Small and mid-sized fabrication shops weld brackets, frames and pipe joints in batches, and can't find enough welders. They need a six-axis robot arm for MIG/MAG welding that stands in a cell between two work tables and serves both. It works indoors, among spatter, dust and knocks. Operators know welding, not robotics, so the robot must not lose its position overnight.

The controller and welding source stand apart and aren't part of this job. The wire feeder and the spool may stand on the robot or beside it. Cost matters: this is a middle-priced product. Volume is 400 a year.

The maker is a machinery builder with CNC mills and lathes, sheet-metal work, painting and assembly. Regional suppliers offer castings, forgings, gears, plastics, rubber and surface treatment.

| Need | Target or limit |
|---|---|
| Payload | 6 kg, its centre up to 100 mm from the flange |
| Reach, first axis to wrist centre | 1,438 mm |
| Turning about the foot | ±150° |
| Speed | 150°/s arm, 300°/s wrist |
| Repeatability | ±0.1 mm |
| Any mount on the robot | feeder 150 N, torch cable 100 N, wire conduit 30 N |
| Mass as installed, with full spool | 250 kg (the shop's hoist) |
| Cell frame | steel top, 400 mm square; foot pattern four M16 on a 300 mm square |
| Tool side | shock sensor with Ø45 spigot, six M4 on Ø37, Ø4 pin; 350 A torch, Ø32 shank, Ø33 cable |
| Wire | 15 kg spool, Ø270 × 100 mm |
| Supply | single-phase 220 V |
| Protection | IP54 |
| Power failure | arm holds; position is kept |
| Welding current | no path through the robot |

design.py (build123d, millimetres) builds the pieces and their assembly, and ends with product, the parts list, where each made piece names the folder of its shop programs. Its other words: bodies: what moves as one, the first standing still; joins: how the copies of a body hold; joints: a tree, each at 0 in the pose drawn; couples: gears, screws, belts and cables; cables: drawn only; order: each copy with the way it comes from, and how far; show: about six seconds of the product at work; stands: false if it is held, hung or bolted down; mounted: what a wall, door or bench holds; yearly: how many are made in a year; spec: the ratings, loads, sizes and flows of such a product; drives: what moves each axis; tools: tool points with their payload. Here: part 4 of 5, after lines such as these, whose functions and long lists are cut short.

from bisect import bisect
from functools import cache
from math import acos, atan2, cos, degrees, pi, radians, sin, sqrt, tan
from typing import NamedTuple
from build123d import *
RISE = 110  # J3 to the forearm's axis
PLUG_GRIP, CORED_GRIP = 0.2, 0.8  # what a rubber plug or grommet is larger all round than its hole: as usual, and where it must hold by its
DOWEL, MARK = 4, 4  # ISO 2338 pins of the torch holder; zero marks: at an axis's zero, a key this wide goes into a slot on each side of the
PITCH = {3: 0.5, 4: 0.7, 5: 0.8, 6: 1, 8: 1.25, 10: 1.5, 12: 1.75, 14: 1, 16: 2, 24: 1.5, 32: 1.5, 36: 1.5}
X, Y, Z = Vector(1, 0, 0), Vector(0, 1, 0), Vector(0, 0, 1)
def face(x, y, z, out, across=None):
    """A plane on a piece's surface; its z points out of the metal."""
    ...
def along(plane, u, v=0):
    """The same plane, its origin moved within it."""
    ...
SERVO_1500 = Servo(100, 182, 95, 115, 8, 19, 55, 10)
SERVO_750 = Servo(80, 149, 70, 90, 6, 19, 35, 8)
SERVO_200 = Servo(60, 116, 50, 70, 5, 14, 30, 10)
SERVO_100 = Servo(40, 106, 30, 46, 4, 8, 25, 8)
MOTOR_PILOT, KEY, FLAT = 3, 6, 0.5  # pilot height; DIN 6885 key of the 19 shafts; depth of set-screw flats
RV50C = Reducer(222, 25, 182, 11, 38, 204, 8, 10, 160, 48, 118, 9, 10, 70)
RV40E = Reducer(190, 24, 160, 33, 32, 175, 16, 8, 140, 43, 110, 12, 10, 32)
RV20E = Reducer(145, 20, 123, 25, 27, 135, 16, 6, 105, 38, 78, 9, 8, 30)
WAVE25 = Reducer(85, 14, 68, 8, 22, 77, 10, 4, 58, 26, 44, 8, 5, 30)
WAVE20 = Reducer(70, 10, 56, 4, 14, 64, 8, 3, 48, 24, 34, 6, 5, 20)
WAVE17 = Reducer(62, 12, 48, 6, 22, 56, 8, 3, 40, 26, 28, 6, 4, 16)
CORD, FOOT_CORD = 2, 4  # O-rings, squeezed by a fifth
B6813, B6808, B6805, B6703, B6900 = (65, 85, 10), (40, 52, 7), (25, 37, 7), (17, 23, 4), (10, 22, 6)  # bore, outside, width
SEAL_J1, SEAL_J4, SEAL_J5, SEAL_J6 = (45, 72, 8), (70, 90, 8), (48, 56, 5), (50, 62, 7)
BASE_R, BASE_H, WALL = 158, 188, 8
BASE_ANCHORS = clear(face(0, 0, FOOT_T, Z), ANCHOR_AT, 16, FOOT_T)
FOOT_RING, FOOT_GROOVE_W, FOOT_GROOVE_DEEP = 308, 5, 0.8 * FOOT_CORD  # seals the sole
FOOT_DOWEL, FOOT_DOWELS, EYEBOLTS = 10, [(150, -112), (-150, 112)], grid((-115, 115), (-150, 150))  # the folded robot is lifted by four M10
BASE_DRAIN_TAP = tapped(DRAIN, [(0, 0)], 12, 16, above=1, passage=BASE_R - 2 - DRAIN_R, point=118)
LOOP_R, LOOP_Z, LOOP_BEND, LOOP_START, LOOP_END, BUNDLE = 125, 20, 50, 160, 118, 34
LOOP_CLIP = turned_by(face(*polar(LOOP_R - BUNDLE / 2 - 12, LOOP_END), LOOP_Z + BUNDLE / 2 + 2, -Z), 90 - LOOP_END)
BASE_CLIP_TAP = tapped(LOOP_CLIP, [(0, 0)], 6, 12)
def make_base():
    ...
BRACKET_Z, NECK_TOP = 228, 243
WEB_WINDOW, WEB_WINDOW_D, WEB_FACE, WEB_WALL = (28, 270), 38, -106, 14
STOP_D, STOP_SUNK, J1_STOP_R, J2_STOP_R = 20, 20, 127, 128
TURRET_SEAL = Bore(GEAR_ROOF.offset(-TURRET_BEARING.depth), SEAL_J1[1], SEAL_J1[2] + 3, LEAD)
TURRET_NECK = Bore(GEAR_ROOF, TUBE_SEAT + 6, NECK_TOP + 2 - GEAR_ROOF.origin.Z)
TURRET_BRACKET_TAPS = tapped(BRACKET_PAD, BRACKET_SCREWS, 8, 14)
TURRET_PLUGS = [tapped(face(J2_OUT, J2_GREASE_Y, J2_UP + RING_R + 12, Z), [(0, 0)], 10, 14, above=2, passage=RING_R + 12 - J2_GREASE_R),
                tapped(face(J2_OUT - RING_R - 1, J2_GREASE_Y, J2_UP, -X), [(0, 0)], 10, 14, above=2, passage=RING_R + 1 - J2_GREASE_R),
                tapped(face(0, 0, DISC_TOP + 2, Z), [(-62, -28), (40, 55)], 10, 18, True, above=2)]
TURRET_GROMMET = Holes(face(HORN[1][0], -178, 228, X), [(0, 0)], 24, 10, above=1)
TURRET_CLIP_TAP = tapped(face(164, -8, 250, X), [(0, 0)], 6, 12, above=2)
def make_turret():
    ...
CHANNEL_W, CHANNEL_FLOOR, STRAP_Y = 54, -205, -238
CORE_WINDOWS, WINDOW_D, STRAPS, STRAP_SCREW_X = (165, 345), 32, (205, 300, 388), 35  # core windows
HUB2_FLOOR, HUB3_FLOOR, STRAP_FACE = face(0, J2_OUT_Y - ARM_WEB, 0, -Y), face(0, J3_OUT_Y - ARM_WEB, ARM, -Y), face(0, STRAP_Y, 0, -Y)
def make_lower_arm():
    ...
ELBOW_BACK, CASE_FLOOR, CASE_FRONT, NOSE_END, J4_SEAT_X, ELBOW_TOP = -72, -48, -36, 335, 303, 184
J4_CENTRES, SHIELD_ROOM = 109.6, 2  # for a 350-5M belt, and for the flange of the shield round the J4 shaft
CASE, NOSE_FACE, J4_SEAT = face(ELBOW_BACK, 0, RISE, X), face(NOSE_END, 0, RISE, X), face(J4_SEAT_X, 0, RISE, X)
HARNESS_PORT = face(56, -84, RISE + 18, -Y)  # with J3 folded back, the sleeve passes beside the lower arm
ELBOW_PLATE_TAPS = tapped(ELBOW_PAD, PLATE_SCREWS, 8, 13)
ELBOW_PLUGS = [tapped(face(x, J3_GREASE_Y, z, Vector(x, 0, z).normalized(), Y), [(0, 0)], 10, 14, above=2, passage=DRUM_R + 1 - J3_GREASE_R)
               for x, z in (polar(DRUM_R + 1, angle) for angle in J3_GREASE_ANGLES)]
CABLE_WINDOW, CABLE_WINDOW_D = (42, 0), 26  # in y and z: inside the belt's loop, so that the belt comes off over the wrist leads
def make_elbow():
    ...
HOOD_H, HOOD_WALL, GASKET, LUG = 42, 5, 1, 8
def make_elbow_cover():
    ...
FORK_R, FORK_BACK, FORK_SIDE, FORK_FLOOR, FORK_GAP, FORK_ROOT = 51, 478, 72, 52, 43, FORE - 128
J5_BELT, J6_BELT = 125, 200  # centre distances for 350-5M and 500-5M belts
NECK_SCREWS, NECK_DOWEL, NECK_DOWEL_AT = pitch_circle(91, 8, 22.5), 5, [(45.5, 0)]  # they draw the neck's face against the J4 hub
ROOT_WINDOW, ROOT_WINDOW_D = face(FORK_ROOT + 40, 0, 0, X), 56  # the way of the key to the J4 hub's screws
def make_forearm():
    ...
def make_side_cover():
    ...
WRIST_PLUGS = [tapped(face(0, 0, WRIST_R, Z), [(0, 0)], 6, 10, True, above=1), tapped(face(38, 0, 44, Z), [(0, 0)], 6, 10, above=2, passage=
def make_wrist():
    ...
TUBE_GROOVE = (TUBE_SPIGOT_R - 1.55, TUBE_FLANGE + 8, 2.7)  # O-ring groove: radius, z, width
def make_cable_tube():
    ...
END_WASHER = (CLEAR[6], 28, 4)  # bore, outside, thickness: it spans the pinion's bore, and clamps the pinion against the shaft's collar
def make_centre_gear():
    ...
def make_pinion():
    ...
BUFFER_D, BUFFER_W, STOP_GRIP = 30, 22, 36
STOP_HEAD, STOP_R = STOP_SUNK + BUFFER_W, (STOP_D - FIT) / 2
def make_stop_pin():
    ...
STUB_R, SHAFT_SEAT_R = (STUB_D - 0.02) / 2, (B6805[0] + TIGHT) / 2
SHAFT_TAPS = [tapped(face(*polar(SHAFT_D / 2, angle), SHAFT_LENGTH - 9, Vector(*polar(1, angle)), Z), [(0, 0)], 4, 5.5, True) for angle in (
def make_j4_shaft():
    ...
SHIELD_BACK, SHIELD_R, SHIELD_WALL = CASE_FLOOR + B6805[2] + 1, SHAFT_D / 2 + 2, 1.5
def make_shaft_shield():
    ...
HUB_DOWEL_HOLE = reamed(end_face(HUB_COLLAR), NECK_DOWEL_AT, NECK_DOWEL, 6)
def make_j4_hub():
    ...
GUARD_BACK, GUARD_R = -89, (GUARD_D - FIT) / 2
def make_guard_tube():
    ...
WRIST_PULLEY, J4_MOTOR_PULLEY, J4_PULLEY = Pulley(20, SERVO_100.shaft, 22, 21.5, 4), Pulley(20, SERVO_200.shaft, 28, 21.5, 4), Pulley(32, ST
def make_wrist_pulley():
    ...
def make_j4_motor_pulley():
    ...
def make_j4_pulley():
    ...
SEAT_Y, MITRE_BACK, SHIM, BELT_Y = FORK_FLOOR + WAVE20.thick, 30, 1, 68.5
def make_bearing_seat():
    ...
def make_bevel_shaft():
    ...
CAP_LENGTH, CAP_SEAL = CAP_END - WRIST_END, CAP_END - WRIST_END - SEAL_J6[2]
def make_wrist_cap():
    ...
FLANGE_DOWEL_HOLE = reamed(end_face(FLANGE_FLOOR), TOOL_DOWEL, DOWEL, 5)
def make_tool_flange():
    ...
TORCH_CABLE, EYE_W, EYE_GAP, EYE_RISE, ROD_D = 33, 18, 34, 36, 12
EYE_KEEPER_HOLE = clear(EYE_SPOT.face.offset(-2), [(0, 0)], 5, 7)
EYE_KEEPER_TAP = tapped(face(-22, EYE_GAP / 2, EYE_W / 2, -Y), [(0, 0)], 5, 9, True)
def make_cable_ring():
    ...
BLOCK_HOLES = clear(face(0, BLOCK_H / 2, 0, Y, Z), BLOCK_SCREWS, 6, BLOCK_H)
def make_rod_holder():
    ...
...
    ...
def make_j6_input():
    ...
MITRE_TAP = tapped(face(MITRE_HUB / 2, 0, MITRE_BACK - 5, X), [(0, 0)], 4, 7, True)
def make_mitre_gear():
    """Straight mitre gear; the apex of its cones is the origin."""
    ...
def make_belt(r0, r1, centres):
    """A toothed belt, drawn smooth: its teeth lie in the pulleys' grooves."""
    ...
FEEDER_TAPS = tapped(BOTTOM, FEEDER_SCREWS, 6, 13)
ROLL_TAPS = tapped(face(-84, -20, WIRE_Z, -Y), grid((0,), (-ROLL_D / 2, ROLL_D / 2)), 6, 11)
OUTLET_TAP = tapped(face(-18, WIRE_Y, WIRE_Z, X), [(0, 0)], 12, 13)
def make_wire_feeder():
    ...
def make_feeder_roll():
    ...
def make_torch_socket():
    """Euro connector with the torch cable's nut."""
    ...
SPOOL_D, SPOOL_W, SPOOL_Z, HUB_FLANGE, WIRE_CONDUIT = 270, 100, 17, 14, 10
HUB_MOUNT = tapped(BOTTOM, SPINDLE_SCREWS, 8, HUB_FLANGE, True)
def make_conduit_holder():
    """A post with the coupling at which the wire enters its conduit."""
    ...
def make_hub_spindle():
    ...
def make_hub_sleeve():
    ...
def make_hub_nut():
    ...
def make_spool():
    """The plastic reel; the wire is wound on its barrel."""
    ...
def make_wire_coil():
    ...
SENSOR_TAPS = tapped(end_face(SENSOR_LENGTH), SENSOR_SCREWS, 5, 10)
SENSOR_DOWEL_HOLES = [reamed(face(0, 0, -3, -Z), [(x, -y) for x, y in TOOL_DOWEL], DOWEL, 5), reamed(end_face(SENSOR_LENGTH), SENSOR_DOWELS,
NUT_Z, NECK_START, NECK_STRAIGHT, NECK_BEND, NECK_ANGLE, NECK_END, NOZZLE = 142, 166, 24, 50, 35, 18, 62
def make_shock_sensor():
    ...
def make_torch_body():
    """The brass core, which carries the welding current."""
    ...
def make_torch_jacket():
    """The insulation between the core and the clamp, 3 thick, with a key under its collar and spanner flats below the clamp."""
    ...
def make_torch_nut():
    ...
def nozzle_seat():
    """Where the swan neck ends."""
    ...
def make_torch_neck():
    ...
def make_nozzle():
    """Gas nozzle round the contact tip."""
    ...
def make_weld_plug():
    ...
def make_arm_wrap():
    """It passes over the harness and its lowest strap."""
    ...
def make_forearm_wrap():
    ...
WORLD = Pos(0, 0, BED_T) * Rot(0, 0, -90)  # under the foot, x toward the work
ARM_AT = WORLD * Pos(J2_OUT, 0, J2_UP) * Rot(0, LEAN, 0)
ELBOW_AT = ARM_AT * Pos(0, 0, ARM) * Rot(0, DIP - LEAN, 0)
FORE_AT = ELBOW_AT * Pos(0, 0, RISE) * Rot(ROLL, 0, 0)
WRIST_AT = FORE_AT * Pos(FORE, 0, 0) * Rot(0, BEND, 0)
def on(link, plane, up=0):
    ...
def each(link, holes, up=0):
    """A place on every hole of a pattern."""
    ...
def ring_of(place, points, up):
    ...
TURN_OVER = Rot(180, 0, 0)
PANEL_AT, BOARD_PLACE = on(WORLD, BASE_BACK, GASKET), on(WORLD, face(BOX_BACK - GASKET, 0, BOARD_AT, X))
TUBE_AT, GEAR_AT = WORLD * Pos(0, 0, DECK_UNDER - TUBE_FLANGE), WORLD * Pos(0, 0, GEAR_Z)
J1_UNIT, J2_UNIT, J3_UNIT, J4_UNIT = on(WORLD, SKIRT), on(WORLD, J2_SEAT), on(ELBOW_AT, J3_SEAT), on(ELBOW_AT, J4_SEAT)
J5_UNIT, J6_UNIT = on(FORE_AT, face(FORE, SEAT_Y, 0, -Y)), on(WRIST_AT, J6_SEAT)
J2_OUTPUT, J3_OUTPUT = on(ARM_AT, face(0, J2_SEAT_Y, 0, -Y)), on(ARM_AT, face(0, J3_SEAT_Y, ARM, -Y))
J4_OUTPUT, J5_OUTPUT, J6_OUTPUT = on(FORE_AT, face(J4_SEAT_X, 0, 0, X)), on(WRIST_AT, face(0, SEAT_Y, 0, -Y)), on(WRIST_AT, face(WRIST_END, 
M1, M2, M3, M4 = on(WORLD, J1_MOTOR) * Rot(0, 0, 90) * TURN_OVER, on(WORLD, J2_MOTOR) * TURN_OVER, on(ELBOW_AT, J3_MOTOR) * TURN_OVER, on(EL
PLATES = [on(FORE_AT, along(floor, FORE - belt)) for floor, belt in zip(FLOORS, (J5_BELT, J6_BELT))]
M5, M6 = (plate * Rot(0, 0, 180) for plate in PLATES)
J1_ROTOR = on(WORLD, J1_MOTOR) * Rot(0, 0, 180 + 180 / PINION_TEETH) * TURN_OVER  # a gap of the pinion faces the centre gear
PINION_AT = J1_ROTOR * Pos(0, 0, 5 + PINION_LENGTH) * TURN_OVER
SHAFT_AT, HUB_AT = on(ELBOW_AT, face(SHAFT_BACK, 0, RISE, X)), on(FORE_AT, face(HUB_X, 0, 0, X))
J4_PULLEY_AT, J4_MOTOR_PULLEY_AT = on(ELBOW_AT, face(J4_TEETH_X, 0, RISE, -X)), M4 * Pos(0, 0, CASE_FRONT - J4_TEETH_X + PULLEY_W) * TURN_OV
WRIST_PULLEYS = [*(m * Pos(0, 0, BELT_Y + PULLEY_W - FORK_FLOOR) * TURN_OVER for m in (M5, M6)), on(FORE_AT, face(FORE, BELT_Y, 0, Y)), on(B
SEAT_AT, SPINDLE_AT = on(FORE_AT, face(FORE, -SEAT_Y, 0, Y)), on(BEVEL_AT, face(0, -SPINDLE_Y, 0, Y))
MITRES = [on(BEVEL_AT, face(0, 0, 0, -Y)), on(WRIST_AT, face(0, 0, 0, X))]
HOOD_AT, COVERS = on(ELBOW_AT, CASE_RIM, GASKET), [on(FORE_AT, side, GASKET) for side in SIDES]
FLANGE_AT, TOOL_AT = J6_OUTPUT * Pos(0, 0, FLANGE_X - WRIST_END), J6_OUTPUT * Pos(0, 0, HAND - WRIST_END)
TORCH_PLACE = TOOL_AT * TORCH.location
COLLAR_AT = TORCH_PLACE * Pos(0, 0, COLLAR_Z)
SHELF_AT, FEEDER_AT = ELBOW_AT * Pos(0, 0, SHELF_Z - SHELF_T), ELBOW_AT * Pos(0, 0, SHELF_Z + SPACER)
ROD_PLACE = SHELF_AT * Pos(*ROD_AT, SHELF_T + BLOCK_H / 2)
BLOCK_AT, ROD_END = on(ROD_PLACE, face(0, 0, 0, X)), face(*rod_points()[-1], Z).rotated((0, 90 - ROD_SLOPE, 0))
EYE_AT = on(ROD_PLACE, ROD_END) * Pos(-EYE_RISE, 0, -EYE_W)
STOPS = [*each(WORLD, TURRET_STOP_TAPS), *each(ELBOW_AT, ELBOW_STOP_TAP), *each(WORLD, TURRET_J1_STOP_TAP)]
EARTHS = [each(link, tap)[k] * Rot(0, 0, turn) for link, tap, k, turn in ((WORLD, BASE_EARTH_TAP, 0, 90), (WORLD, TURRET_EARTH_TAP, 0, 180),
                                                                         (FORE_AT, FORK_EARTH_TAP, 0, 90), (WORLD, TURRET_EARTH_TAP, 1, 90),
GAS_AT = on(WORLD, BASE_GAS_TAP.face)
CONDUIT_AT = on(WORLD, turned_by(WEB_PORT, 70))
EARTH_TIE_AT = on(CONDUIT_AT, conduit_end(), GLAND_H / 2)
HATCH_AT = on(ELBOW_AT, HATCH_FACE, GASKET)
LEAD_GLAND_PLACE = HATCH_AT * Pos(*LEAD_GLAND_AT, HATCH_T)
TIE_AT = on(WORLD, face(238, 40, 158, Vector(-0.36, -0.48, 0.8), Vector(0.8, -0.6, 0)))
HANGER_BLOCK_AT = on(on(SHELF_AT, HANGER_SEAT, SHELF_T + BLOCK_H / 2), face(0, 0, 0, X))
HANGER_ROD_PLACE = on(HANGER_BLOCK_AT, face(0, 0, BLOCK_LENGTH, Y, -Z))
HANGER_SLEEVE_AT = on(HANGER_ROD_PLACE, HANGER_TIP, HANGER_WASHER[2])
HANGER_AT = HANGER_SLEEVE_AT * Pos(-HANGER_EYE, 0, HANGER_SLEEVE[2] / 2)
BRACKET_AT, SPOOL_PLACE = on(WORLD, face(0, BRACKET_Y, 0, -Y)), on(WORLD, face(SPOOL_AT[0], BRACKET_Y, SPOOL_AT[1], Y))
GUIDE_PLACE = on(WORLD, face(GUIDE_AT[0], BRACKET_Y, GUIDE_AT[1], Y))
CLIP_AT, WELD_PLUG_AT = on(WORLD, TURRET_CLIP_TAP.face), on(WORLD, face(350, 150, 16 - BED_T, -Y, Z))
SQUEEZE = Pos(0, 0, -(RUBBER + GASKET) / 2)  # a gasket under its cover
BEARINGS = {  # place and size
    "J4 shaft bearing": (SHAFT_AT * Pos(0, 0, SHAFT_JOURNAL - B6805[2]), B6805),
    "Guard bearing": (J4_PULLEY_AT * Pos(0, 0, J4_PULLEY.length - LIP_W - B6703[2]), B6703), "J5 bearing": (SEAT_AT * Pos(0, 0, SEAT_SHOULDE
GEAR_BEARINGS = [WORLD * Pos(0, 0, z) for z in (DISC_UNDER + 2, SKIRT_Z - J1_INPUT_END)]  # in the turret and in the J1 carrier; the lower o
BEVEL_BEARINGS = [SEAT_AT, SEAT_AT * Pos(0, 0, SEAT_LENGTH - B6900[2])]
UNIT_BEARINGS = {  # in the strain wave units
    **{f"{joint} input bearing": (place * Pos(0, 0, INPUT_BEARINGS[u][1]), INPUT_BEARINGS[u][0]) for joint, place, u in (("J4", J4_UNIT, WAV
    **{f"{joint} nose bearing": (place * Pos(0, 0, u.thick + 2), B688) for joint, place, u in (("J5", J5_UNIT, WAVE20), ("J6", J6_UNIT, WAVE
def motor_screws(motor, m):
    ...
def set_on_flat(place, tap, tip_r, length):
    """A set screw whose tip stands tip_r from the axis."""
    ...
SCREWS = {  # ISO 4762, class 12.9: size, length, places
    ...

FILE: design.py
    "Clamp screw": (4, 20, each(COLLAR_AT, COLLAR_CLAMP_HOLES)),
    "Feeder screw": (6, 30, each(SHELF_AT, SHELF_HOLES[1], BUSH_T + 1.6)),
    "Feeder plate screw": (8, 30, each(SHELF_AT, SHELF_HOLES[0], HEAVY_WASHER)),
    "Holder screw": (6, 30, [*each(BLOCK_AT, BLOCK_HOLES), *each(HANGER_BLOCK_AT, BLOCK_HOLES)]),
    "Hanger screw": (5, 40, [HANGER_SLEEVE_AT * Pos(0, 0, HANGER_SLEEVE[2] + HANGER_WASHER[2])]),
    "Keeper screw": (5, 50, each(EYE_AT, EYE_KEEPER_HOLE)),
    "Bracket screw": (8, 20, each(WORLD, TURRET_BRACKET_TAPS, BRACKET_T)),
    "Spindle screw": (8, 20, each(BRACKET_AT, BRACKET_HUB_HOLES)),
    "Clip screw": (6, 12, [*each(WORLD, TURRET_CLIP_TAP, 2), *each(WORLD, BASE_CLIP_TAP, 2)]),
}
SET_SCREWS = {  # ISO 4026; the grease, drain and wrist plugs are taper plugs with thread sealant
    "Grease plug": (10, 10, [*(place for plug_ in TURRET_PLUGS for place in each(WORLD, plug_, -1)), *(place for plug_ in ELBOW_PLUGS for place in each(ELBOW_AT, plug_, -1))]),
    "Drain plug": (12, 12, each(WORLD, BASE_DRAIN_TAP, -1)),
    "Wrist plug": (6, 6, [place for plug_ in WRIST_PLUGS for place in each(WRIST_AT, plug_, -1)]),
    "Shaft set screw": (4, 5, [set_on_flat(SHAFT_AT, tap, STUB_R - FLAT, 5) for tap in SHAFT_TAPS]),
    "Pulley set screw": (4, 8, [set_on_flat(J4_MOTOR_PULLEY_AT, J4_MOTOR_PULLEY.tap, J4_MOTOR_PULLEY.bore / 2 - FLAT, 8), set_on_flat(J4_PULLEY_AT, J4_PULLEY.tap, STUB_R - FLAT, 8),
                                *(set_on_flat(place, WRIST_PULLEY.tap, WRIST_PULLEY.bore / 2 - FLAT, 8) for place in WRIST_PULLEYS)]),
    "Mitre set screw": (4, 6, [set_on_flat(place, MITRE_TAP, B6900[0] / 2 - FLAT, 6) for place in MITRES]),
}
DOWELS = {  # ISO 2338 m6 in H7 holes: diameter, length, places
    "Foot dowel": (FOOT_DOWEL, 30, ring_of(WORLD, FOOT_DOWELS, -BED_DOWEL_HOLES.depth)),
    "Neck dowel": (NECK_DOWEL, 12, each(HUB_AT, HUB_DOWEL_HOLE, -HUB_DOWEL_HOLE.depth)),
    "Torch dowel": (DOWEL, 10, [place for link, holes in ((FLANGE_AT, FLANGE_DOWEL_HOLE), (TOOL_AT, SENSOR_DOWEL_HOLES[1]), (COLLAR_AT, COLLAR_DOWEL_HOLES)) for place in each(link, holes, -holes.depth)]),
}
PROUD = 0.4 * CORD  # an O-ring's middle, below the face that squeezes it
O_RINGS = {  # bore, places
    "Tube O-ring": (53, [TUBE_AT * Pos(0, 0, TUBE_GROOVE[1] + TUBE_GROOVE[2] / 2)]),
    "J1 case O-ring": (RV50C.pilot, [J1_UNIT * Pos(0, 0, PROUD)]),
    "J1 carrier O-ring": (out_ring(RV50C), [J1_UNIT * Pos(0, 0, RV50C.out_face - PROUD)]),
    "J2 case O-ring": (RV40E.pilot, [J2_UNIT * Pos(0, 0, PROUD)]),
    "J2 carrier O-ring": (out_ring(RV40E), [J2_UNIT * Pos(0, 0, RV40E.out_face - PROUD)]),
    "J3 case O-ring": (RV20E.pilot, [J3_UNIT * Pos(0, 0, PROUD)]),
    "J3 carrier O-ring": (out_ring(RV20E), [J3_UNIT * Pos(0, 0, RV20E.out_face - PROUD)]),
    "Motor O-ring": (SERVO_1500.pilot - 2 * CORD, [m * Pos(0, 0, MOTOR_PILOT + PROUD) for m in (M1, M2)]),
    "J3 motor O-ring": (SERVO_750.pilot - 2 * CORD, [M3 * Pos(0, 0, MOTOR_PILOT + PROUD)]),
    "J6 case O-ring": (WAVE17.pilot - 2 * CORD, [J6_UNIT * Pos(0, 0, -WAVE17.back - PROUD)]),
}


def screws(name):
    d, length, places = SCREWS[name]
    return [place * make_cap_screw(d, length) for place in places]


def set_screws(name):
    d, length, places = SET_SCREWS[name]
    return [place * make_set_screw(d, length) for place in places]


def dowels(name):
    d, length, places = DOWELS[name]
    return [place * make_dowel(d, length) for place in places]


def o_rings(name):
    bore, places = O_RINGS[name]
    return [place * make_o_ring(bore) for place in places]


def copies(piece, places):
    return [place * piece for place in places]


def bearing(name, make):
    place, size = (BEARINGS | UNIT_BEARINGS)[name]
    return place * make(size)


if __name__ == "__main__":
    assembly = Compound(children=[
        WORLD * make_base(),  # Base-1
        WORLD * Pos(0, 0, -BED_T) * make_mounting_plate(),  # Mounting plate-1
        *dowels("Foot dowel"),  # Foot dowel
        WORLD * Pos(0, 0, 0.4 * FOOT_CORD) * make_o_ring(FOOT_RING, FOOT_CORD),  # Foot O-ring-1
        *copies(make_ring(17, 30, 3), each(WORLD, BASE_ANCHORS)),  # Anchor washer
        *screws("Anchor bolt"),  # Anchor bolt
        PANEL_AT * SQUEEZE * make_panel_gasket(),  # Panel gasket-1
        PANEL_AT * make_connector_plate(),  # Connector plate-1
        *screws("Panel screw"),  # Panel screw
        *copies(make_socket_gasket(), ring_of(PANEL_AT * SQUEEZE, SOCKET_AT, PANEL_T + GASKET)),  # Socket gasket
        *copies(make_socket(), ring_of(PANEL_AT, SOCKET_AT, PANEL_T + GASKET)),  # Socket
        *screws("Socket screw"),  # Socket screw
        *copies(make_standoff(), ring_of(BOARD_PLACE, BOARD_SCREWS, 0)),  # Standoff
        BOARD_PLACE * Pos(0, 0, STANDOFF) * make_battery_board(),  # Battery board-1
        *screws("Board screw"),  # Board screw
        *copies(make_earth_lug(), EARTHS),  # Earth lug
        *screws("Earth screw"),  # Earth screw
        GAS_AT * make_gas_union(),  # Gas union-1
        *set_screws("Drain plug"),  # Drain plug
        on(WORLD, LOOP_CLIP) * make_cable_clip(BUNDLE),  # Loop clip-1
        TUBE_AT * make_cable_tube(),  # Cable tube-1
        *o_rings("Tube O-ring"),  # Tube O-ring
        *screws("Tube screw"),  # Tube screw
        # J1
        J1_UNIT * make_reducer_case(RV50C),  # J1 reducer case-1
        J1_UNIT * make_reducer_output(RV50C),  # J1 reducer carrier-1
        J1_UNIT * make_j1_input(),  # J1 reducer input-1
        *o_rings("J1 case O-ring"),  # J1 case O-ring
        *o_rings("J1 carrier O-ring"),  # J1 carrier O-ring
        *screws("J1 carrier screw"),  # J1 carrier screw
        *screws("J1 case screw"),  # J1 case screw
        GEAR_AT * make_centre_gear(),  # Centre gear-1
        *screws("Gear screw"),  # Gear screw
        *copies(make_inner_ring(B6813), GEAR_BEARINGS),  # J1 gear bearing inner
        *copies(make_outer_ring(B6813), GEAR_BEARINGS),  # J1 gear bearing outer
        on(WORLD, TURRET_SEAL.face, -TURRET_SEAL.depth) * make_lip_seal(SEAL_J1),  # J1 lip seal-1
        WORLD * make_turret(),  # Turret-1
        WORLD * Pos(0, 0, NECK_TOP) * make_cable_grommet(TURRET_NECK.d, THROUGH_J1),  # J1 grommet-1
        CONDUIT_AT * make_conduit_elbow(),  # Conduit elbow-1
        EARTH_TIE_AT * make_earth_tie(),  # Earth tie-1
        CONDUIT_AT * Pos(0, 0, -WEB_WALL - 7) * make_nut(36, 46, 7),  # Conduit nut-1
        CONDUIT_AT * Pos(0, 0, -CONDUIT_THREAD) * TURN_OVER * make_cable_grommet(CONDUIT_BORE, [(x, -y, d) for x, y, d in THROUGH_WEB]),  # Web grommet-1
        *copies(make_motor(SERVO_1500), (M1, M2)),  # Main motor
        *copies(make_brake(SERVO_1500), (M1, M2)),  # Main brake
        *copies(make_encoder(SERVO_1500), (M1, M2)),  # Main encoder
        *copies(make_rotor(SERVO_1500), (J1_ROTOR, M2)),  # Main rotor
        *o_rings("Motor O-ring"),  # Motor O-ring
        PINION_AT * make_pinion(),  # Pinion-1
        PINION_AT * Pos(0, 0, -END_WASHER[2]) * make_ring(*END_WASHER),  # Pinion washer-1
        *screws("Pinion screw"),  # Pinion screw
        *screws("J1 motor screw"),  # J1 motor screw
        # J2
        *screws("J2 motor screw"),  # J2 motor screw
        J2_UNIT * make_reducer_case(RV40E),  # J2 reducer case-1
        J2_OUTPUT * make_reducer_output(RV40E),  # J2 reducer carrier-1
        M2 * make_input_gear(SERVO_1500, RV40E),  # J2 reducer input-1
        *o_rings("J2 case O-ring"),  # J2 case O-ring
        *o_rings("J2 carrier O-ring"),  # J2 carrier O-ring
        *screws("J2 case screw"),  # J2 case screw
        *screws("Input gear screw"),  # Input gear screw
        *copies(make_stop_pin(), STOPS),  # Stop pin
        *copies(make_ring(2 * STOP_R, BUFFER_D, BUFFER_W), [place * Pos(0, 0, STOP_SUNK) for place in STOPS]),  # Buffer
        *screws("Stop screw"),  # Stop screw
        *set_screws("Grease plug"),  # Grease plug
        on(WORLD, TURRET_GROMMET.face) * make_blanking_plug(TURRET_GROMMET.d, WALL),  # Trough plug-1
        CLIP_AT * make_cable_clip(WELD_CABLE),  # Cable clip-1
        *screws("Clip screw"),  # Clip screw
        ARM_AT * make_lower_arm(),  # Lower arm-1
        on(ARM_AT, HUB2_FLOOR) * make_j2_pressure_ring(),  # J2 pressure ring-1
        *screws("J2 arm screw"),  # J2 arm screw
        *copies(make_blanking_plug(WINDOW_D, WALL), [on(ARM_AT, face(0, CHANNEL_FLOOR, z, -Y)) for z in CORE_WINDOWS]),  # Core plug
        *copies(make_harness_cushion(), [ARM_AT * Pos(0, 0, z - CUSHION_W / 2) for z in STRAPS]),  # Harness cushion
        *copies(make_harness_strap(), [on(ARM_AT, along(STRAP_FACE, 0, z)) for z in STRAPS]),  # Harness strap
        *screws("Strap screw"),  # Strap screw
        ARM_AT * make_arm_wrap(),  # Arm wrap-1
        # J3
        on(ARM_AT, HUB3_FLOOR) * make_j3_pressure_ring(),  # J3 pressure ring-1
        *screws("J3 arm screw"),  # J3 arm screw
        J3_UNIT * make_reducer_case(RV20E),  # J3 reducer case-1
        J3_OUTPUT * make_reducer_output(RV20E),  # J3 reducer carrier-1
        M3 * make_input_gear(SERVO_750, RV20E),  # J3 reducer input-1
        *o_rings("J3 case O-ring"),  # J3 case O-ring
        *o_rings("J3 carrier O-ring"),  # J3 carrier O-ring
        *screws("J3 case screw"),  # J3 case screw
        ELBOW_AT * make_elbow(),  # Elbow housing-1
        M3 * make_motor(SERVO_750),  # J3 motor-1
        M3 * make_brake(SERVO_750),  # J3 brake-1
        M3 * make_encoder(SERVO_750),  # J3 encoder-1
        M3 * make_rotor(SERVO_750),  # J3 rotor-1
        *o_rings("J3 motor O-ring"),  # J3 motor O-ring
        *screws("J3 motor screw"),  # J3 motor screw
        on(ELBOW_AT, HARNESS_PORT) * make_gland(36, 10, [(0, 0, SLEEVE)]),  # Harness gland-1
        HATCH_AT * SQUEEZE * make_hatch_gasket(),  # Hatch gasket-1
        HATCH_AT * make_hatch_cover(),  # Hatch cover-1
        HATCH_AT * make_branch_connector(),  # Branch connector-1
        *screws("Hatch screw"),  # Hatch screw
        LEAD_GLAND_PLACE * make_gland(32, 12, THROUGH_HATCH),  # Lead gland-1
        LEAD_GLAND_PLACE * Pos(0, 0, -HATCH_T - 7) * Rot(0, 0, 30) * make_nut(32, 41, 7),  # Lead gland nut-1
        # J4
        M4 * make_motor(SERVO_200),  # J4 motor-1
        M4 * make_brake(SERVO_200),  # J4 brake-1
        M4 * make_encoder(SERVO_200),  # J4 encoder-1
        M4 * make_rotor(SERVO_200),  # J4 rotor-1
        *copies(make_ring(5.3, 10, 1), [place * Pos(0, 0, -1) for place in SCREWS["J4 motor screw"][2]]),  # J4 motor washer
        *screws("J4 motor screw"),  # J4 motor screw
        *copies(make_nut(5, 8, 4.7, 1.5), motor_screws(M4, SERVO_200)),  # J4 motor nut
        J4_MOTOR_PULLEY_AT * make_j4_motor_pulley(),  # J4 motor pulley-1
        J4_PULLEY_AT * make_j4_pulley(),  # J4 pulley-1
        *set_screws("Pulley set screw"),  # Pulley set screw
        J4_PULLEY_AT * Pos(0, 0, 1) * make_belt(J4_PULLEY.r, J4_MOTOR_PULLEY.r, J4_CENTRES),  # J4 belt-1
        SHAFT_AT * make_j4_shaft(),  # J4 shaft-1
        on(ELBOW_AT, face(SHIELD_BACK, 0, RISE, X)) * make_shaft_shield(),  # Shaft shield-1
        *set_screws("Shaft set screw"),  # Shaft set screw
        bearing("J4 shaft bearing", make_inner_ring),  # J4 shaft bearing inner-1
        bearing("J4 shaft bearing", make_outer_ring),  # J4 shaft bearing outer-1
        bearing("Guard bearing", make_inner_ring),  # Guard bearing inner-1
        bearing("Guard bearing", make_outer_ring),  # Guard bearing outer-1
        J4_UNIT * make_reducer_case(WAVE25),  # J4 reducer case-1
        J4_OUTPUT * make_reducer_output(WAVE25),  # J4 reducer output-1
        J4_UNIT * make_j4_input(),  # J4 wave generator-1
        bearing("J4 input bearing", make_inner_ring),  # J4 input bearing inner-1
        bearing("J4 input bearing", make_outer_ring),  # J4 input bearing outer-1
        *screws("J4 case screw"),  # J4 case screw
        on(ELBOW_AT, face(CASE_FLOOR, CABLE_WINDOW[0], RISE + CABLE_WINDOW[1], -X)) * make_cable_grommet(CABLE_WINDOW_D, [(x, -y, d) for x, y, d in THROUGH_J4], CORED_GRIP),  # J4 grommet-1
        on(ELBOW_AT, NOSE_FACE) * TURN_OVER * make_lip_seal(SEAL_J4),  # J4 lip seal-1
        HOOD_AT * SQUEEZE * make_elbow_gasket(),  # Elbow gasket-1
        HOOD_AT * make_elbow_cover(),  # Elbow cover-1
        *screws("Elbow cover screw"),  # Elbow cover screw
        HUB_AT * make_j4_hub(),  # J4 hub-1
        *screws("J4 hub screw"),  # J4 hub screw
        on(FORE_AT, face(GUARD_BACK, 0, 0, X)) * make_guard_tube(),  # Guard tube-1
        FORE_AT * make_forearm(),  # Forearm-1
        *dowels("Neck dowel"),  # Neck dowel
        *screws("Neck screw"),  # Neck screw
        on(FORE_AT, ROOT_WINDOW) * make_blanking_plug(ROOT_WINDOW_D, WALL, CORED_GRIP),  # Root plug-1
        # J5 and J6
        *copies(make_motor(SERVO_100), (M5, M6)),  # Wrist motor
        *copies(make_brake(SERVO_100), (M5, M6)),  # Wrist brake
        *copies(make_encoder(SERVO_100), (M5, M6)),  # Wrist encoder
        *copies(make_rotor(SERVO_100), (M5, M6)),  # Wrist rotor
        *copies(make_motor_plate(), PLATES),  # Motor plate
        *screws("Wrist motor screw"),  # Wrist motor screw
        *copies(make_ring(4.3, 9, 0.8), [place * Pos(0, 0, -0.8) for place in SCREWS["Motor plate screw"][2]]),  # Motor plate washer
        *screws("Motor plate screw"),  # Motor plate screw
        *copies(make_wrist_pulley(), WRIST_PULLEYS),  # Wrist pulley
        PLATES[0] * Pos(0, 0, BELT_Y + 1 - FORK_FLOOR) * make_belt(WRIST_PULLEY.r, WRIST_PULLEY.r, J5_BELT),  # J5 belt-1
        PLATES[1] * Pos(0, 0, BELT_Y + 1 - FORK_FLOOR) * make_belt(WRIST_PULLEY.r, WRIST_PULLEY.r, J6_BELT),  # J6 belt-1
        J5_UNIT * make_reducer_case(WAVE20),  # J5 reducer case-1
        J5_OUTPUT * make_reducer_output(WAVE20),  # J5 reducer output-1
        J5_UNIT * make_j5_input(),  # J5 wave generator-1
        bearing("J5 input bearing", make_inner_ring),  # J5 input bearing inner-1
        bearing("J5 input bearing", make_outer_ring),  # J5 input bearing outer-1
        bearing("J5 nose bearing", make_inner_ring),  # J5 nose bearing inner-1
        bearing("J5 nose bearing", make_outer_ring),  # J5 nose bearing outer-1
        J5_UNIT * Pos(0, 0, WAVE20.front + SEAL_J5[2]) * TURN_OVER * make_lip_seal(SEAL_J5),  # J5 lip seal-1
        *screws("J5 case screw"),  # J5 case screw
        *screws("J5 output screw"),  # J5 output screw
        SEAT_AT * make_bearing_seat(),  # Bearing seat-1
        *screws("Seat screw"),  # Seat screw
        bearing("J5 bearing", make_inner_ring),  # J5 bearing inner-1
        bearing("J5 bearing", make_outer_ring),  # J5 bearing outer-1
        *copies(make_inner_ring(B6900), BEVEL_BEARINGS),  # Bevel bearing inner
        *copies(make_outer_ring(B6900), BEVEL_BEARINGS),  # Bevel bearing outer
        SPINDLE_AT * make_bevel_shaft(),  # Bevel shaft-1
        MITRES[0] * Pos(0, 0, MITRE_BACK) * make_ring(10.1, 13.5, SHIM),  # Shim-1
        *copies(make_mitre_gear(), MITRES),  # Mitre gear
        *set_screws("Mitre set screw"),  # Mitre set screw
        *copies(make_cover_gasket(), [cover * SQUEEZE for cover in COVERS]),  # Cover gasket
        *copies(make_side_cover(), COVERS),  # Side cover
        *screws("Side cover screw"),  # Side cover screw
        FORE_AT * make_forearm_wrap(),  # Forearm wrap-1
        WRIST_AT * make_wrist(),  # Wrist housing-1
        *set_screws("Wrist plug"),  # Wrist plug
        J6_UNIT * make_reducer_case(WAVE17),  # J6 reducer case-1
        J6_OUTPUT * make_reducer_output(WAVE17),  # J6 reducer output-1
        J6_UNIT * make_j6_input(),  # J6 wave generator-1
        bearing("J6 input bearing", make_inner_ring),  # J6 input bearing inner-1
        bearing("J6 input bearing", make_outer_ring),  # J6 input bearing outer-1
        bearing("J6 nose bearing", make_inner_ring),  # J6 nose bearing inner-1
        bearing("J6 nose bearing", make_outer_ring),  # J6 nose bearing outer-1
        *o_rings("J6 case O-ring"),  # J6 case O-ring
        *screws("J6 case screw"),  # J6 case screw
        J6_UNIT * make_wrist_cap(),  # Wrist cap-1
        *screws("Cap screw"),  # Cap screw
        J6_UNIT * Pos(0, 0, CAP_LENGTH) * TURN_OVER * make_lip_seal(SEAL_J6),  # J6 lip seal-1
        FLANGE_AT * make_tool_flange(),  # Tool flange-1
        *screws("Flange screw"),  # Flange screw
        # torch
        TOOL_AT * make_shock_sensor(),  # Shock sensor-1
        *screws("Sensor screw"),  # Sensor screw
        *dowels("Torch dowel"),  # Torch dowel
        TOOL_AT * make_torch_arm(),  # Torch arm-1
        *screws("Torch arm screw"),  # Torch arm screw
        COLLAR_AT * make_torch_clamp(),  # Torch clamp-1
        *screws("Clamp screw"),  # Clamp screw
        TORCH_PLACE * make_torch_body(),  # Torch body-1
        TORCH_PLACE * make_torch_jacket(),  # Torch jacket-1
        TORCH_PLACE * make_torch_nut(),  # Torch nut-1
        TORCH_PLACE * make_torch_neck(),  # Torch neck-1
        on(TORCH_PLACE, nozzle_seat()) * make_nozzle(),  # Gas nozzle-1
        # wire feeder and cable support
        *copies(make_ring(8.4, 16, SPACER), each(ELBOW_AT, ELBOW_PLATE_TAPS)),  # Plate spacer
        SHELF_AT * make_feeder_plate(),  # Feeder plate-1
        *copies(make_ring(8.4, 21, HEAVY_WASHER), each(SHELF_AT, SHELF_HOLES[0])),  # Feeder plate washer
        *screws("Feeder plate screw"),  # Feeder plate screw
        *copies(make_ring(BUSH_D, 20, SPACER), ring_of(SHELF_AT, FEEDER_SCREWS, SHELF_T)),  # Insulating spacer
        *copies(make_insulating_bush(), each(SHELF_AT, SHELF_HOLES[1])),  # Insulating bush

        *copies(make_ring(6.4, 12, 1.6), each(SHELF_AT, SHELF_HOLES[1], BUSH_T)),  # Feeder washer
        *screws("Feeder screw"),  # Feeder screw
        FEEDER_AT * make_wire_feeder(),  # Wire feeder-1
        *copies(make_feeder_roll(), each(FEEDER_AT, ROLL_TAPS)),  # Feeder roll
        on(FEEDER_AT, OUTLET_TAP.face) * make_torch_socket(),  # Torch socket-1
        ROD_PLACE * make_support_rod(),  # Support rod-1
        *copies(make_rod_holder(), (BLOCK_AT, HANGER_BLOCK_AT)),  # Rod holder
        *screws("Holder screw"),  # Holder screw
        on(ROD_PLACE, ROD_END, -EYE_W - 6) * make_nut(ROD_D, 18, 6),  # Rod nut-1
        EYE_AT * make_cable_ring(),  # Cable ring-1
        on(EYE_AT, EYE_KEEPER_TAP.face) * make_ring(5.3, 8, EYE_GAP),  # Keeper sleeve-1
        *screws("Keeper screw"),  # Keeper screw
        # wire spool
        BRACKET_AT * make_spool_bracket(),  # Spool bracket-1
        *screws("Bracket screw"),  # Bracket screw
        *screws("Spindle screw"),  # Spindle screw
        GUIDE_PLACE * make_conduit_holder(),  # Conduit holder-1
        SPOOL_PLACE * make_hub_spindle(),  # Hub spindle-1
        SPOOL_PLACE * make_hub_sleeve(),  # Hub sleeve-1
        SPOOL_PLACE * Pos(0, 0, SPOOL_Z) * make_spool(),  # Spool-1
        SPOOL_PLACE * Pos(0, 0, SPOOL_Z) * make_wire_coil(),  # Welding wire-1
        SPOOL_PLACE * Pos(0, 0, SPOOL_Z + SPOOL_W) * make_hub_nut(),  # Hub nut-1
        WELD_PLUG_AT * make_weld_plug(),  # Welding plug-1
        TIE_AT * make_cable_tie(WELD_CABLE, 8, 6),  # Cable tie-1
        # hanger of the wire conduit
        HANGER_ROD_PLACE * make_hanger_rod(),  # Hanger rod-1
        *copies(make_ring(*HANGER_WASHER), [HANGER_SLEEVE_AT * Pos(0, 0, z) for z in (-HANGER_WASHER[2], HANGER_SLEEVE[2])]),  # Hanger washer
        HANGER_SLEEVE_AT * make_ring(*HANGER_SLEEVE),  # Hanger sleeve-1
        HANGER_AT * make_conduit_strap(),  # Conduit strap-1
        *screws("Hanger screw"),  # Hanger screw
    ])


# ================================================================ the product
ORANGE, STEEL, BLACK = "#f4601e paint", "blackened steel", "black plastic"
IRON, CAST_AL, AL, MILD, GEAR_STEEL, NBR = "ductile iron", "aluminium A356", "aluminium 6061-T6", "mild steel S235", "case-hardening steel 16MnCr5", "rubber NBR"
COUNTS = {"Anchor washer": 4, "Earth lug": len(EARTHS), "Socket": 2, "Socket gasket": 2, "Standoff": 4, "Stop pin": len(STOPS), "Buffer": len(STOPS), "Core plug": 2,
          "Harness strap": len(STRAPS), "Harness cushion": len(STRAPS), "J4 motor washer": 4, "J4 motor nut": 4, "Motor plate washer": 6, "Plate spacer": 4, "Feeder washer": 4,
          "Insulating spacer": 4, "Insulating bush": 4, "Feeder plate washer": 4, "Feeder roll": 2, "Motor plate": 2, "Cover gasket": 2, "Side cover": 2, "Bevel bearing inner": 2, "Bevel bearing outer": 2,
          "Rod holder": 2, "Hanger washer": 2, "J1 gear bearing inner": len(GEAR_BEARINGS), "J1 gear bearing outer": len(GEAR_BEARINGS),
          **{f"{size} {part}": 2 for size in ("Main", "Wrist") for part in ("motor", "brake", "encoder")},
          **{name: len(row[-1]) for table in (SCREWS, SET_SCREWS, DOWELS, O_RINGS) for name, row in table.items()}}
PLACES = {name: row[-1] for table in (SCREWS, SET_SCREWS, DOWELS) for name, row in table.items()}


def named(*names):
    """Copies by name: a piece's name stands for all its copies, ("Piece", 1, 2) for some."""
    out = []
    for n in names:
        out += [f"{n[0]}-{k}" for k in n[1:]] if isinstance(n, tuple) else [f"{n}-{k + 1}" for k in range(COUNTS.get(n, 1))]
    return out


def point(place, *p):
    return [round(v, 3) for v in (place * Pos(*(p or (0, 0, 0)))).position]


def heading(place, way=Z):
    return [round(v, 6) for v in (place * Pos(way)).position - place.position]


def thread(d, start, end, male=False, pitch=None):
    return {"male": male, "d": d, "pitch": pitch or PITCH[d], "from": list(start), "to": list(end)}


def threads(*patterns):
    return [thread(h.d, h.face.from_local_coords((*p, 0)), h.face.from_local_coords((*p, -h.depth))) for h in patterns for p in h.at]


def made(name, material, finish, **more):
    return {name: {"folder": name.lower().replace(" ", "_"), "material": material, "finish": finish, **more}}


def unit(bought, *parts):
    """The parts (name, finish, material, grams, threads) of one bought thing."""
    return {name: {"bought": bought, "finish": finish, "material": material, "grams": grams, **({"threads": more[0]} if more else {})} for name, finish, material, grams, *more in parts}


def servo(name, m, watts, rated, grams):
    shaft = [thread(6, (0, 0, m.reach), (0, 0, m.reach - 16))] if m.screw > 5 else []
    return unit(f"AC servo motor {m.side} frame 220 V {watts} W {rated} Nm 3000 rpm with 24 V brake, 17-bit absolute encoder and shaft seal",
                (f"{name} motor", "black paint", "steel", round(0.55 * grams)), (f"{name} brake", "black paint", "steel", round(0.2 * grams)),
                (f"{name} encoder", BLACK, "PBT-GF30", round(0.03 * grams)), (f"{name} rotor", "steel", "steel", round(0.22 * grams), shaft))


def reducer(joint, bought, u, grams, input_grams, input_threads=()):
    output, drive = ("reducer carrier", "reducer input") if u.flange > 100 else ("reducer output", "wave generator")
    return unit(bought, (f"{joint} reducer case", STEEL, "steel", round(0.45 * (grams - input_grams))), (f"{joint} {output}", "steel", "steel", round(0.55 * (grams - input_grams)), threads(out_taps(u))),
                (f"{joint} {drive}", "steel", "steel", input_grams, list(input_threads)),
                *((f"{name} {ring}", "steel", "steel", round(share * size[1] ** 2 / 70)) for name, (_, size) in UNIT_BEARINGS.items() if name.startswith(joint) for ring, share in (("inner", 0.35), ("outer", 0.65))))


def ball_bearing(name, bought, grams):
    return unit(bought, (f"{name} inner", "steel", "steel", round(0.35 * grams)), (f"{name} outer", "steel", "steel", round(0.65 * grams)))


def lip_seal(name, size, grams):
    return unit("radial lip seal {} x {} x {} NBR".format(*size), (name, "black rubber", NBR, grams))


def belt(name, length, grams):
    return unit(f"toothed belt HTD {length}-5M-9", (name, "black rubber", "rubber CR", grams))


PIECES = {
    **made("Base", IRON, ORANGE), **made("Turret", IRON, ORANGE), **made("Lower arm", CAST_AL, ORANGE), **made("Elbow housing", CAST_AL, ORANGE),
    **made("Elbow cover", CAST_AL, ORANGE), **made("Forearm", CAST_AL, ORANGE), **made("Side cover", CAST_AL, ORANGE), **made("Wrist housing", CAST_AL, ORANGE),
    **made("Wrist cap", AL, ORANGE), **made("J4 hub", AL, ORANGE), **made("J4 shaft", AL, "aluminium"), **made("Guard tube", "stainless steel 304", "stainless steel"),
    **made("Cable tube", "steel C45", STEEL), **made("Centre gear", GEAR_STEEL, "steel"), **made("Pinion", GEAR_STEEL, "steel"), **made("Stop pin", "alloy steel 42CrMo4", STEEL),
    **made("Wrist pulley", AL, "aluminium"), **made("J4 motor pulley", AL, "aluminium"), **made("J4 pulley", AL, "aluminium"), **made("Bearing seat", AL, "aluminium"),
    **made("Bevel shaft", "alloy steel 42CrMo4", "steel"), **made("Tool flange", "alloy steel 42CrMo4", "nickel"), **made("Cable ring", AL, "black paint"), **made("Rod holder", AL, "aluminium"),
    **made("Connector plate", MILD, "black paint"), **made("Battery board", "FR4", "green"), **made("Panel gasket", NBR, "black rubber"), **made("Elbow gasket", NBR, "black rubber"),
    **made("Cover gasket", NBR, "black rubber"), **made("Motor plate", MILD, "zinc steel"), **made("Harness strap", MILD, ORANGE), **made("Feeder plate", AL, "aluminium"),
    **made("Mounting plate", MILD, "#33302e paint"), **made("Spool bracket", MILD, "black paint"), **made("Torch arm", "aluminium 7075-T6", "aluminium"), **made("Torch clamp", AL, "aluminium"),
    **made("Support rod", "alloy steel 42CrMo4", STEEL, threads=[thread(ROD_D, ROD_END.origin, ROD_END.offset(-ROD_THREAD).origin, True)]),
    **made("J2 pressure ring", "steel C45", STEEL), **made("J3 pressure ring", "steel C45", STEEL), **made("Harness cushion", NBR, "black rubber"),
    **made("Hatch cover", AL, "aluminium"), **made("Hatch gasket", NBR, "black rubber"), **made("Shaft shield", "PA12", "light grey plastic"), **made("Hanger rod", AL, "black paint"),
    **{name: {"bought": f"ISO4762 M{d}x{length}", "finish": STEEL} for name, (d, length, _) in SCREWS.items()},
    **{name: {"bought": f"ISO4026 M{d}x{length}", "finish": STEEL} for name, (d, length, _) in SET_SCREWS.items()},
    **{name: {"bought": f"ISO2338 {d}x{length}"} for name, (d, length, _) in DOWELS.items()},
    **{name: {"bought": f"ORING {bore}x{CORD}", "material": NBR} for name, (bore, _) in O_RINGS.items()},
    "Foot O-ring": {"bought": f"ORING {FOOT_RING}x{FOOT_CORD}", "material": NBR},
    "Anchor washer": {"bought": "ISO7089 M16", "finish": STEEL}, "J4 motor washer": {"bought": "ISO7089 M5"}, "Motor plate washer": {"bought": "ISO7089 M4"},
    "Feeder washer": {"bought": "ISO7089 M6"}, **unit("aluminium spacer 8.4 x 16 x 5", ("Plate spacer", "aluminium", AL, 2)),
    **unit("heavy washer DIN 7349 for M8, 8.4 x 21 x 4", ("Feeder plate washer", "zinc steel", "steel", 9)),
    "Rod nut": {"bought": "ISO4035 M12", "finish": STEEL}, "J4 motor nut": {"bought": "ISO7040 M5"},
    **unit("shaft end washer {} x {} x {}, hardened to 45 HRC".format(*END_WASHER), ("Pinion washer", "steel", "steel", 18)), **unit("brass shim 10 x 13.5 x 1", ("Shim", "brass", "brass", 0.5)),
    **unit("phenolic spacer 10 x 20 x 5", ("Insulating spacer", BLACK, "bakelite", 2)), **unit("phenolic shoulder bush for M6, 10 x 13, collar 18 x 3", ("Insulating bush", BLACK, "bakelite", 2)),
    **unit("spacer sleeve 5.3 x 8 x 34", ("Keeper sleeve", STEEL, "steel", 8)), **unit("serrated ring terminal M5, up to 2.5 mm2", ("Earth lug", "tin", "copper", 2)),
    **unit("push-in bulkhead union for 6 mm hose, M14 x 1, with thread sealant", ("Gas union", "nickel", "brass", 28, [thread(14, (0, 0, 2), (0, 0, -GAS_UNION), True)])),
    **unit("hexagon standoff M3 x 6, male and female", ("Standoff", "brass", "brass", 1, [thread(3, (0, 0, 0), (0, 0, -PANEL_T), True), thread(3, (0, 0, STANDOFF), (0, 0, 1))])),
    **servo("Main", SERVO_1500, 1500, 4.77, 5600), **servo("J3", SERVO_750, 750, 2.39, 3100), **servo("J4", SERVO_200, 200, 0.64, 1300), **servo("Wrist", SERVO_100, 100, 0.32, 680),
    **reducer("J1", "hollow cycloidal reducer size 50C, 32.54:1, with main bearings and output seal", RV50C, 14600, 1150, threads(SLEEVE_TAPS)),
    **reducer("J2", "cycloidal reducer size 40E, 121:1, with main bearings and output seal", RV40E, 9300, 370),
    **reducer("J3", "cycloidal reducer size 20E, 121:1, with main bearings and output seal", RV20E, 4700, 245),
    **reducer("J4", "hollow strain wave reducer size 25, 50:1, with crossed roller bearing and input shaft bearing", WAVE25, 1100, 90),
    **reducer("J5", "strain wave reducer size 20, 80:1, with crossed roller bearing and input shaft on two ball bearings", WAVE20, 650, 55),
    **reducer("J6", "strain wave reducer size 17, 50:1, with crossed roller bearing and input shaft on two ball bearings", WAVE17, 460, 60),
    **ball_bearing("J1 gear bearing", "ball bearing 6813, 65 x 85 x 10", 126), **ball_bearing("J4 shaft bearing", "BEARING 6805", 22), **ball_bearing("Guard bearing", "ball bearing 6703-2RS, 17 x 23 x 4", 4),
    **ball_bearing("J5 bearing", "ball bearing 6808-2RS, 40 x 52 x 7", 33), **ball_bearing("Bevel bearing", "BEARING 6900", 10),  # all but the first are sealed on both sides
    **lip_seal("J1 lip seal", SEAL_J1, 18), **lip_seal("J4 lip seal", SEAL_J4, 26), **lip_seal("J5 lip seal", SEAL_J5, 5), **lip_seal("J6 lip seal", SEAL_J6, 11),
    **belt("J4 belt", 350, 12), **belt("J5 belt", 350, 12), **belt("J6 belt", 500, 17),
    **unit("hardened mitre gear, module 1.5, 20 teeth, bore 10", ("Mitre gear", "steel", "steel", 50, threads(MITRE_TAP))),
    **unit("polyurethane buffer sleeve 20 x 30 x 22", ("Buffer", "#d8521a plastic", "TPU", 10)),
    **unit("rubber blanking plug 24", ("Trough plug", "black rubber", NBR, 3)), **unit("rubber blanking plug 32", ("Core plug", "black rubber", NBR, 5)),
    **unit("rubber blanking plug for holes of 55 to 57", ("Root plug", "black rubber", NBR, 10)),
    **unit("split rubber cable grommet 62 with eight holes", ("J1 grommet", "black rubber", NBR, 34)), **unit("split rubber cable grommet for seats of 25 to 27, with six holes", ("J4 grommet", "black rubber", NBR, 6)),
    **unit("split rubber cable grommet 29 with three holes", ("Web grommet", "black rubber", NBR, 7)), **unit("flange gasket for Han 10B", ("Socket gasket", "black rubber", NBR, 2)),
    **unit("conduit gland M36 x 1.5", ("Harness gland", BLACK, "PA6", 22, [thread(36, (0, 0, 0), (0, 0, -10), True)])),
    **unit("conduit elbow 45 degrees M36 x 1.5", ("Conduit elbow", BLACK, "PA6", 45, [thread(36, (0, 0, 0), (0, 0, -CONDUIT_THREAD), True)])),
    **unit("gland lock nut M36 x 1.5", ("Conduit nut", BLACK, "PA6", 7, [thread(36, (0, 0, 0), (0, 0, 7))])),
    **unit("cable gland M32 x 1.5 with insert for six 6 mm leads", ("Lead gland", BLACK, "PA6", 22, [thread(32, (0, 0, 0), (0, 0, -12), True)])),
    **unit("gland lock nut M32 x 1.5", ("Lead gland nut", BLACK, "PA6", 5, [thread(32, (0, 0, 0), (0, 0, 7))])),
    **unit("modular connector block with earthed frame and keyed plugs, 60 crimp contacts, 250 V 10 A", ("Branch connector", "light grey plastic", "PBT-GF30", 70, threads(BRANCH_TAPS))),
    **unit("nylon cable clip for 14 mm", ("Cable clip", "white plastic", "PA6", 4)), **unit("nylon cable clip for 34 mm", ("Loop clip", "white plastic", "PA6", 6)),
    **unit("nylon cable tie 8 wide", ("Cable tie", "white plastic", "PA6", 1)), **unit("rubber hanger strap for 10 mm conduit", ("Conduit strap", "black rubber", NBR, 9)),
    **unit("spacer sleeve {} x {} x {}".format(*HANGER_SLEEVE), ("Hanger sleeve", STEEL, "steel", 6)),
    **unit("wide washer DIN 9021 for M5, {} x {} x {}".format(*HANGER_WASHER), ("Hanger washer", STEEL, "steel", 1.5)),
    **unit(f"nylon cable tie {TIE_W} wide", ("Earth tie", BLACK, "PA6", 1)),
    **unit("heavy connector Han 10B, bulkhead housing with keyed 42-pin insert, 250 V 10 A", ("Socket", "grey paint", "aluminium A380", 190)),
    **unit("torch shock sensor 56 x 36 with 24 V break contact", ("Shock sensor", "aluminium", AL, 380, threads(SENSOR_TAPS))),
    **unit("air-cooled robot MIG torch body 350 A with keyed insulating jacket", ("Torch body", "chrome", "brass", 540, [thread(24, (0, 0, NUT_Z - 4), (0, 0, NUT_Z + 12), True)]),
           ("Torch jacket", "white plastic", "PBT-GF30", 70)),
    **unit("MIG swan neck 35 degrees with nut, contact tip and gas nozzle", ("Torch nut", "brass", "brass", 70, [thread(24, (0, 0, NUT_Z), (0, 0, NUT_Z + 12))]),
           ("Torch neck", "black rubber", "copper", 140), ("Gas nozzle", "copper", "copper", 70)),
    **unit("robot wire feeder 24 V 80 W with gas valve", ("Wire feeder", "#26262a paint", "aluminium A380", 3300, threads(FEEDER_TAPS, ROLL_TAPS, OUTLET_TAP))),
    **unit("feed roll 36 for 1.0 wire, with retaining screw", ("Feeder roll", "steel", "steel", 230, [thread(6, (0, 0, 0), (0, 0, -10), True)])),
    **unit("Euro torch socket 350 A", ("Torch socket", "chrome", "brass", 220, [thread(12, (0, 0, 0), (0, 0, -12), True)])),
    **unit("insulating wire conduit holder with quick coupling and M8 stud", ("Conduit holder", BLACK, "PA6-GF30", 35, [thread(8, (0, 0, 0), (0, 0, -BRACKET_T), True)])),
    **unit("spool hub 50 with friction brake", ("Hub spindle", "zinc steel", "steel", 750, threads(HUB_MOUNT)),
           ("Hub sleeve", BLACK, "PA6", 180, [thread(50, (0, 0, SPOOL_Z + SPOOL_W), (0, 0, SPOOL_Z + SPOOL_W + 16), True, 2)])),
    **unit("spool nut M50 x 2", ("Hub nut", BLACK, "PA6", 35, [thread(50, (0, 0, 0), (0, 0, 14), pitch=2)])),
    **unit("welding wire ER70S-6 1.0 mm, 15 kg on a 270 spool", ("Spool", "light grey plastic", "PS", 650), ("Welding wire", "copper", "steel", 15000)),
    **unit("welding cable plug 35-50, 350 A, with gas coupling", ("Welding plug", "black rubber", "brass", 160)),
    **unit("PE packing foam 3 mm, 170 wide, taped round the lower arm", ("Arm wrap", "white foam", "foam", 8)),
    **unit("PE packing foam 3 mm, 210 wide, taped round the forearm", ("Forearm wrap", "white foam", "foam", 11)),
}


def still(name, k=1):
    """The parts of a servo motor that don't turn."""
    return [(f"{name} {part}", k) for part in ("motor", "brake", "encoder")]


def stop(k):
    return [(name, k) for name in ("Stop pin", "Buffer", "Stop screw")]


def earth(k):
    return ("Earth lug", k), ("Earth screw", k)


def unit_rings(joint, ring):
    return [f"{name} {ring}" for name in UNIT_BEARINGS if name.startswith(joint)]


SWAN_NECK = ["Torch nut", "Torch neck", "Gas nozzle"]
BODIES = {
    "base": named("Base"),
    "turret": named("Turret", "J1 reducer case", "J1 case O-ring", "J1 case screw", ("J1 gear bearing outer", 1), "J1 lip seal", *still("Main", 1), *still("Main", 2),
                    "Motor O-ring", "J1 motor screw", "J2 motor screw", "J2 reducer case", "J2 case O-ring", "J2 case screw", *stop(1), *stop(2), *stop(4), ("Grease plug", 1, 2, 3, 4), "Trough plug",
                    *earth(2), *earth(5), "J1 grommet", "Conduit elbow", "Earth tie", "Conduit nut", "Web grommet", "Cable clip", ("Clip screw", 1), "Cable tie", "Spool bracket", "Bracket screw", "Spindle screw", "Conduit holder", "Hub spindle"),
    "J1 input": named("J1 reducer input", "Centre gear", "Gear screw", "J1 gear bearing inner"),
    "J1 rotor": named(("Main rotor", 1), "Pinion", "Pinion washer", "Pinion screw"),
    "J2 rotor": named(("Main rotor", 2), "J2 reducer input", ("Input gear screw", 1)),
    "spool": named("Hub sleeve", "Spool", "Welding wire", "Hub nut"),
    "lower arm": named("Lower arm", "J2 reducer carrier", "J2 carrier O-ring", "J2 arm screw", "Core plug", "Harness strap", "Strap screw", "Arm wrap", "J3 arm screw", "J3 reducer carrier", "J3 carrier O-ring",
                       "J2 pressure ring", "J3 pressure ring", "Harness cushion", *earth(6)),
    "elbow": named("Elbow housing", "J3 reducer case", "J3 case O-ring", "J3 case screw", *still("J3"), "J3 motor O-ring", "J3 motor screw", *stop(3), ("Grease plug", 5, 6), "Harness gland",
                   "Lead gland", "J4 grommet", *earth(3), *still("J4"), "J4 motor washer", "J4 motor screw", "J4 motor nut", "J4 belt", "J4 shaft bearing outer", "J4 reducer case", "J4 case screw", "J4 lip seal", "Elbow gasket",
                   "Elbow cover", "Elbow cover screw", "Insulating spacer", "Feeder plate", "Feeder plate screw", "Feeder screw", "Wire feeder", "Feeder roll",
                   "Torch socket", "Insulating bush", "Feeder plate washer", "Rod holder", "Holder screw", "Support rod", "Rod nut", "Cable ring", "Keeper sleeve", "Keeper screw",
                   "Plate spacer", "Feeder washer", "Hatch gasket", "Hatch cover", "Hatch screw", "Branch connector", "Lead gland nut", "Shaft shield", "J4 input bearing outer",
                   "Hanger rod", "Hanger washer", "Hanger sleeve", "Conduit strap", "Hanger screw"),
    "J3 rotor": named("J3 rotor", "J3 reducer input", ("Input gear screw", 2)),
    "J4 rotor": named("J4 rotor", "J4 motor pulley", ("Pulley set screw", 1)),
    "J4 input": named("J4 wave generator", "J4 shaft", "Shaft set screw", "J4 pulley", ("Pulley set screw", 2), "J4 shaft bearing inner", "Guard bearing outer", *unit_rings("J4", "inner")),
    "forearm": named("Forearm", "J4 reducer output", "J4 hub", "J4 hub screw", "Guard tube", "Guard bearing inner", "Neck screw", *still("Wrist", 1), *still("Wrist", 2), "Motor plate",
                     "Wrist motor screw", "Motor plate washer", "Motor plate screw", "J5 belt", "J6 belt", "J5 reducer case", "J5 case screw", "Bearing seat", "Seat screw", "J5 bearing inner",
                     "Bevel bearing outer", "Cover gasket", "Side cover", "Side cover screw", *earth(4), "Forearm wrap", "Neck dowel", "Root plug", "J5 lip seal", "J5 input bearing outer"),
    "J5 rotor": named(("Wrist rotor", 1), ("Wrist pulley", 1), ("Pulley set screw", 3)),
    "J6 rotor": named(("Wrist rotor", 2), ("Wrist pulley", 2), ("Pulley set screw", 4)),
    "J5 input": named("J5 wave generator", ("Wrist pulley", 3), ("Pulley set screw", 5), *unit_rings("J5", "inner")),
    "J6 shaft": named("Bevel shaft", "Bevel bearing inner", "Shim", ("Mitre gear", 1), ("Mitre set screw", 1), ("Wrist pulley", 4), ("Pulley set screw", 6)),
    "wrist": named("Wrist housing", "Wrist plug", "J5 reducer output", "J5 output screw", "J5 bearing outer", "J6 reducer case", "J6 case screw", "Wrist cap", "Cap screw", "J6 lip seal",
                   "J5 nose bearing outer", "J6 input bearing outer", "J6 case O-ring"),
    "J6 input": named("J6 wave generator", ("Mitre gear", 2), ("Mitre set screw", 2), *unit_rings("J6", "inner")),
    "tool": named("Tool flange", "J6 reducer output", "Flange screw", "Shock sensor", "Sensor screw", "Torch arm", "Torch arm screw", "Torch clamp", "Clamp screw", "Torch body", *SWAN_NECK,
                  "Torch jacket", "Torch dowel", "J6 nose bearing outer"),
}


def hinge(name, base, place, way=Z, span=None, moves=None, **more):
    return {"name": name, "type": "hinge", "on": base, "moves": moves or name, "at": point(place), "axis": heading(place, way), **({"range": span} if span else {}), **more}
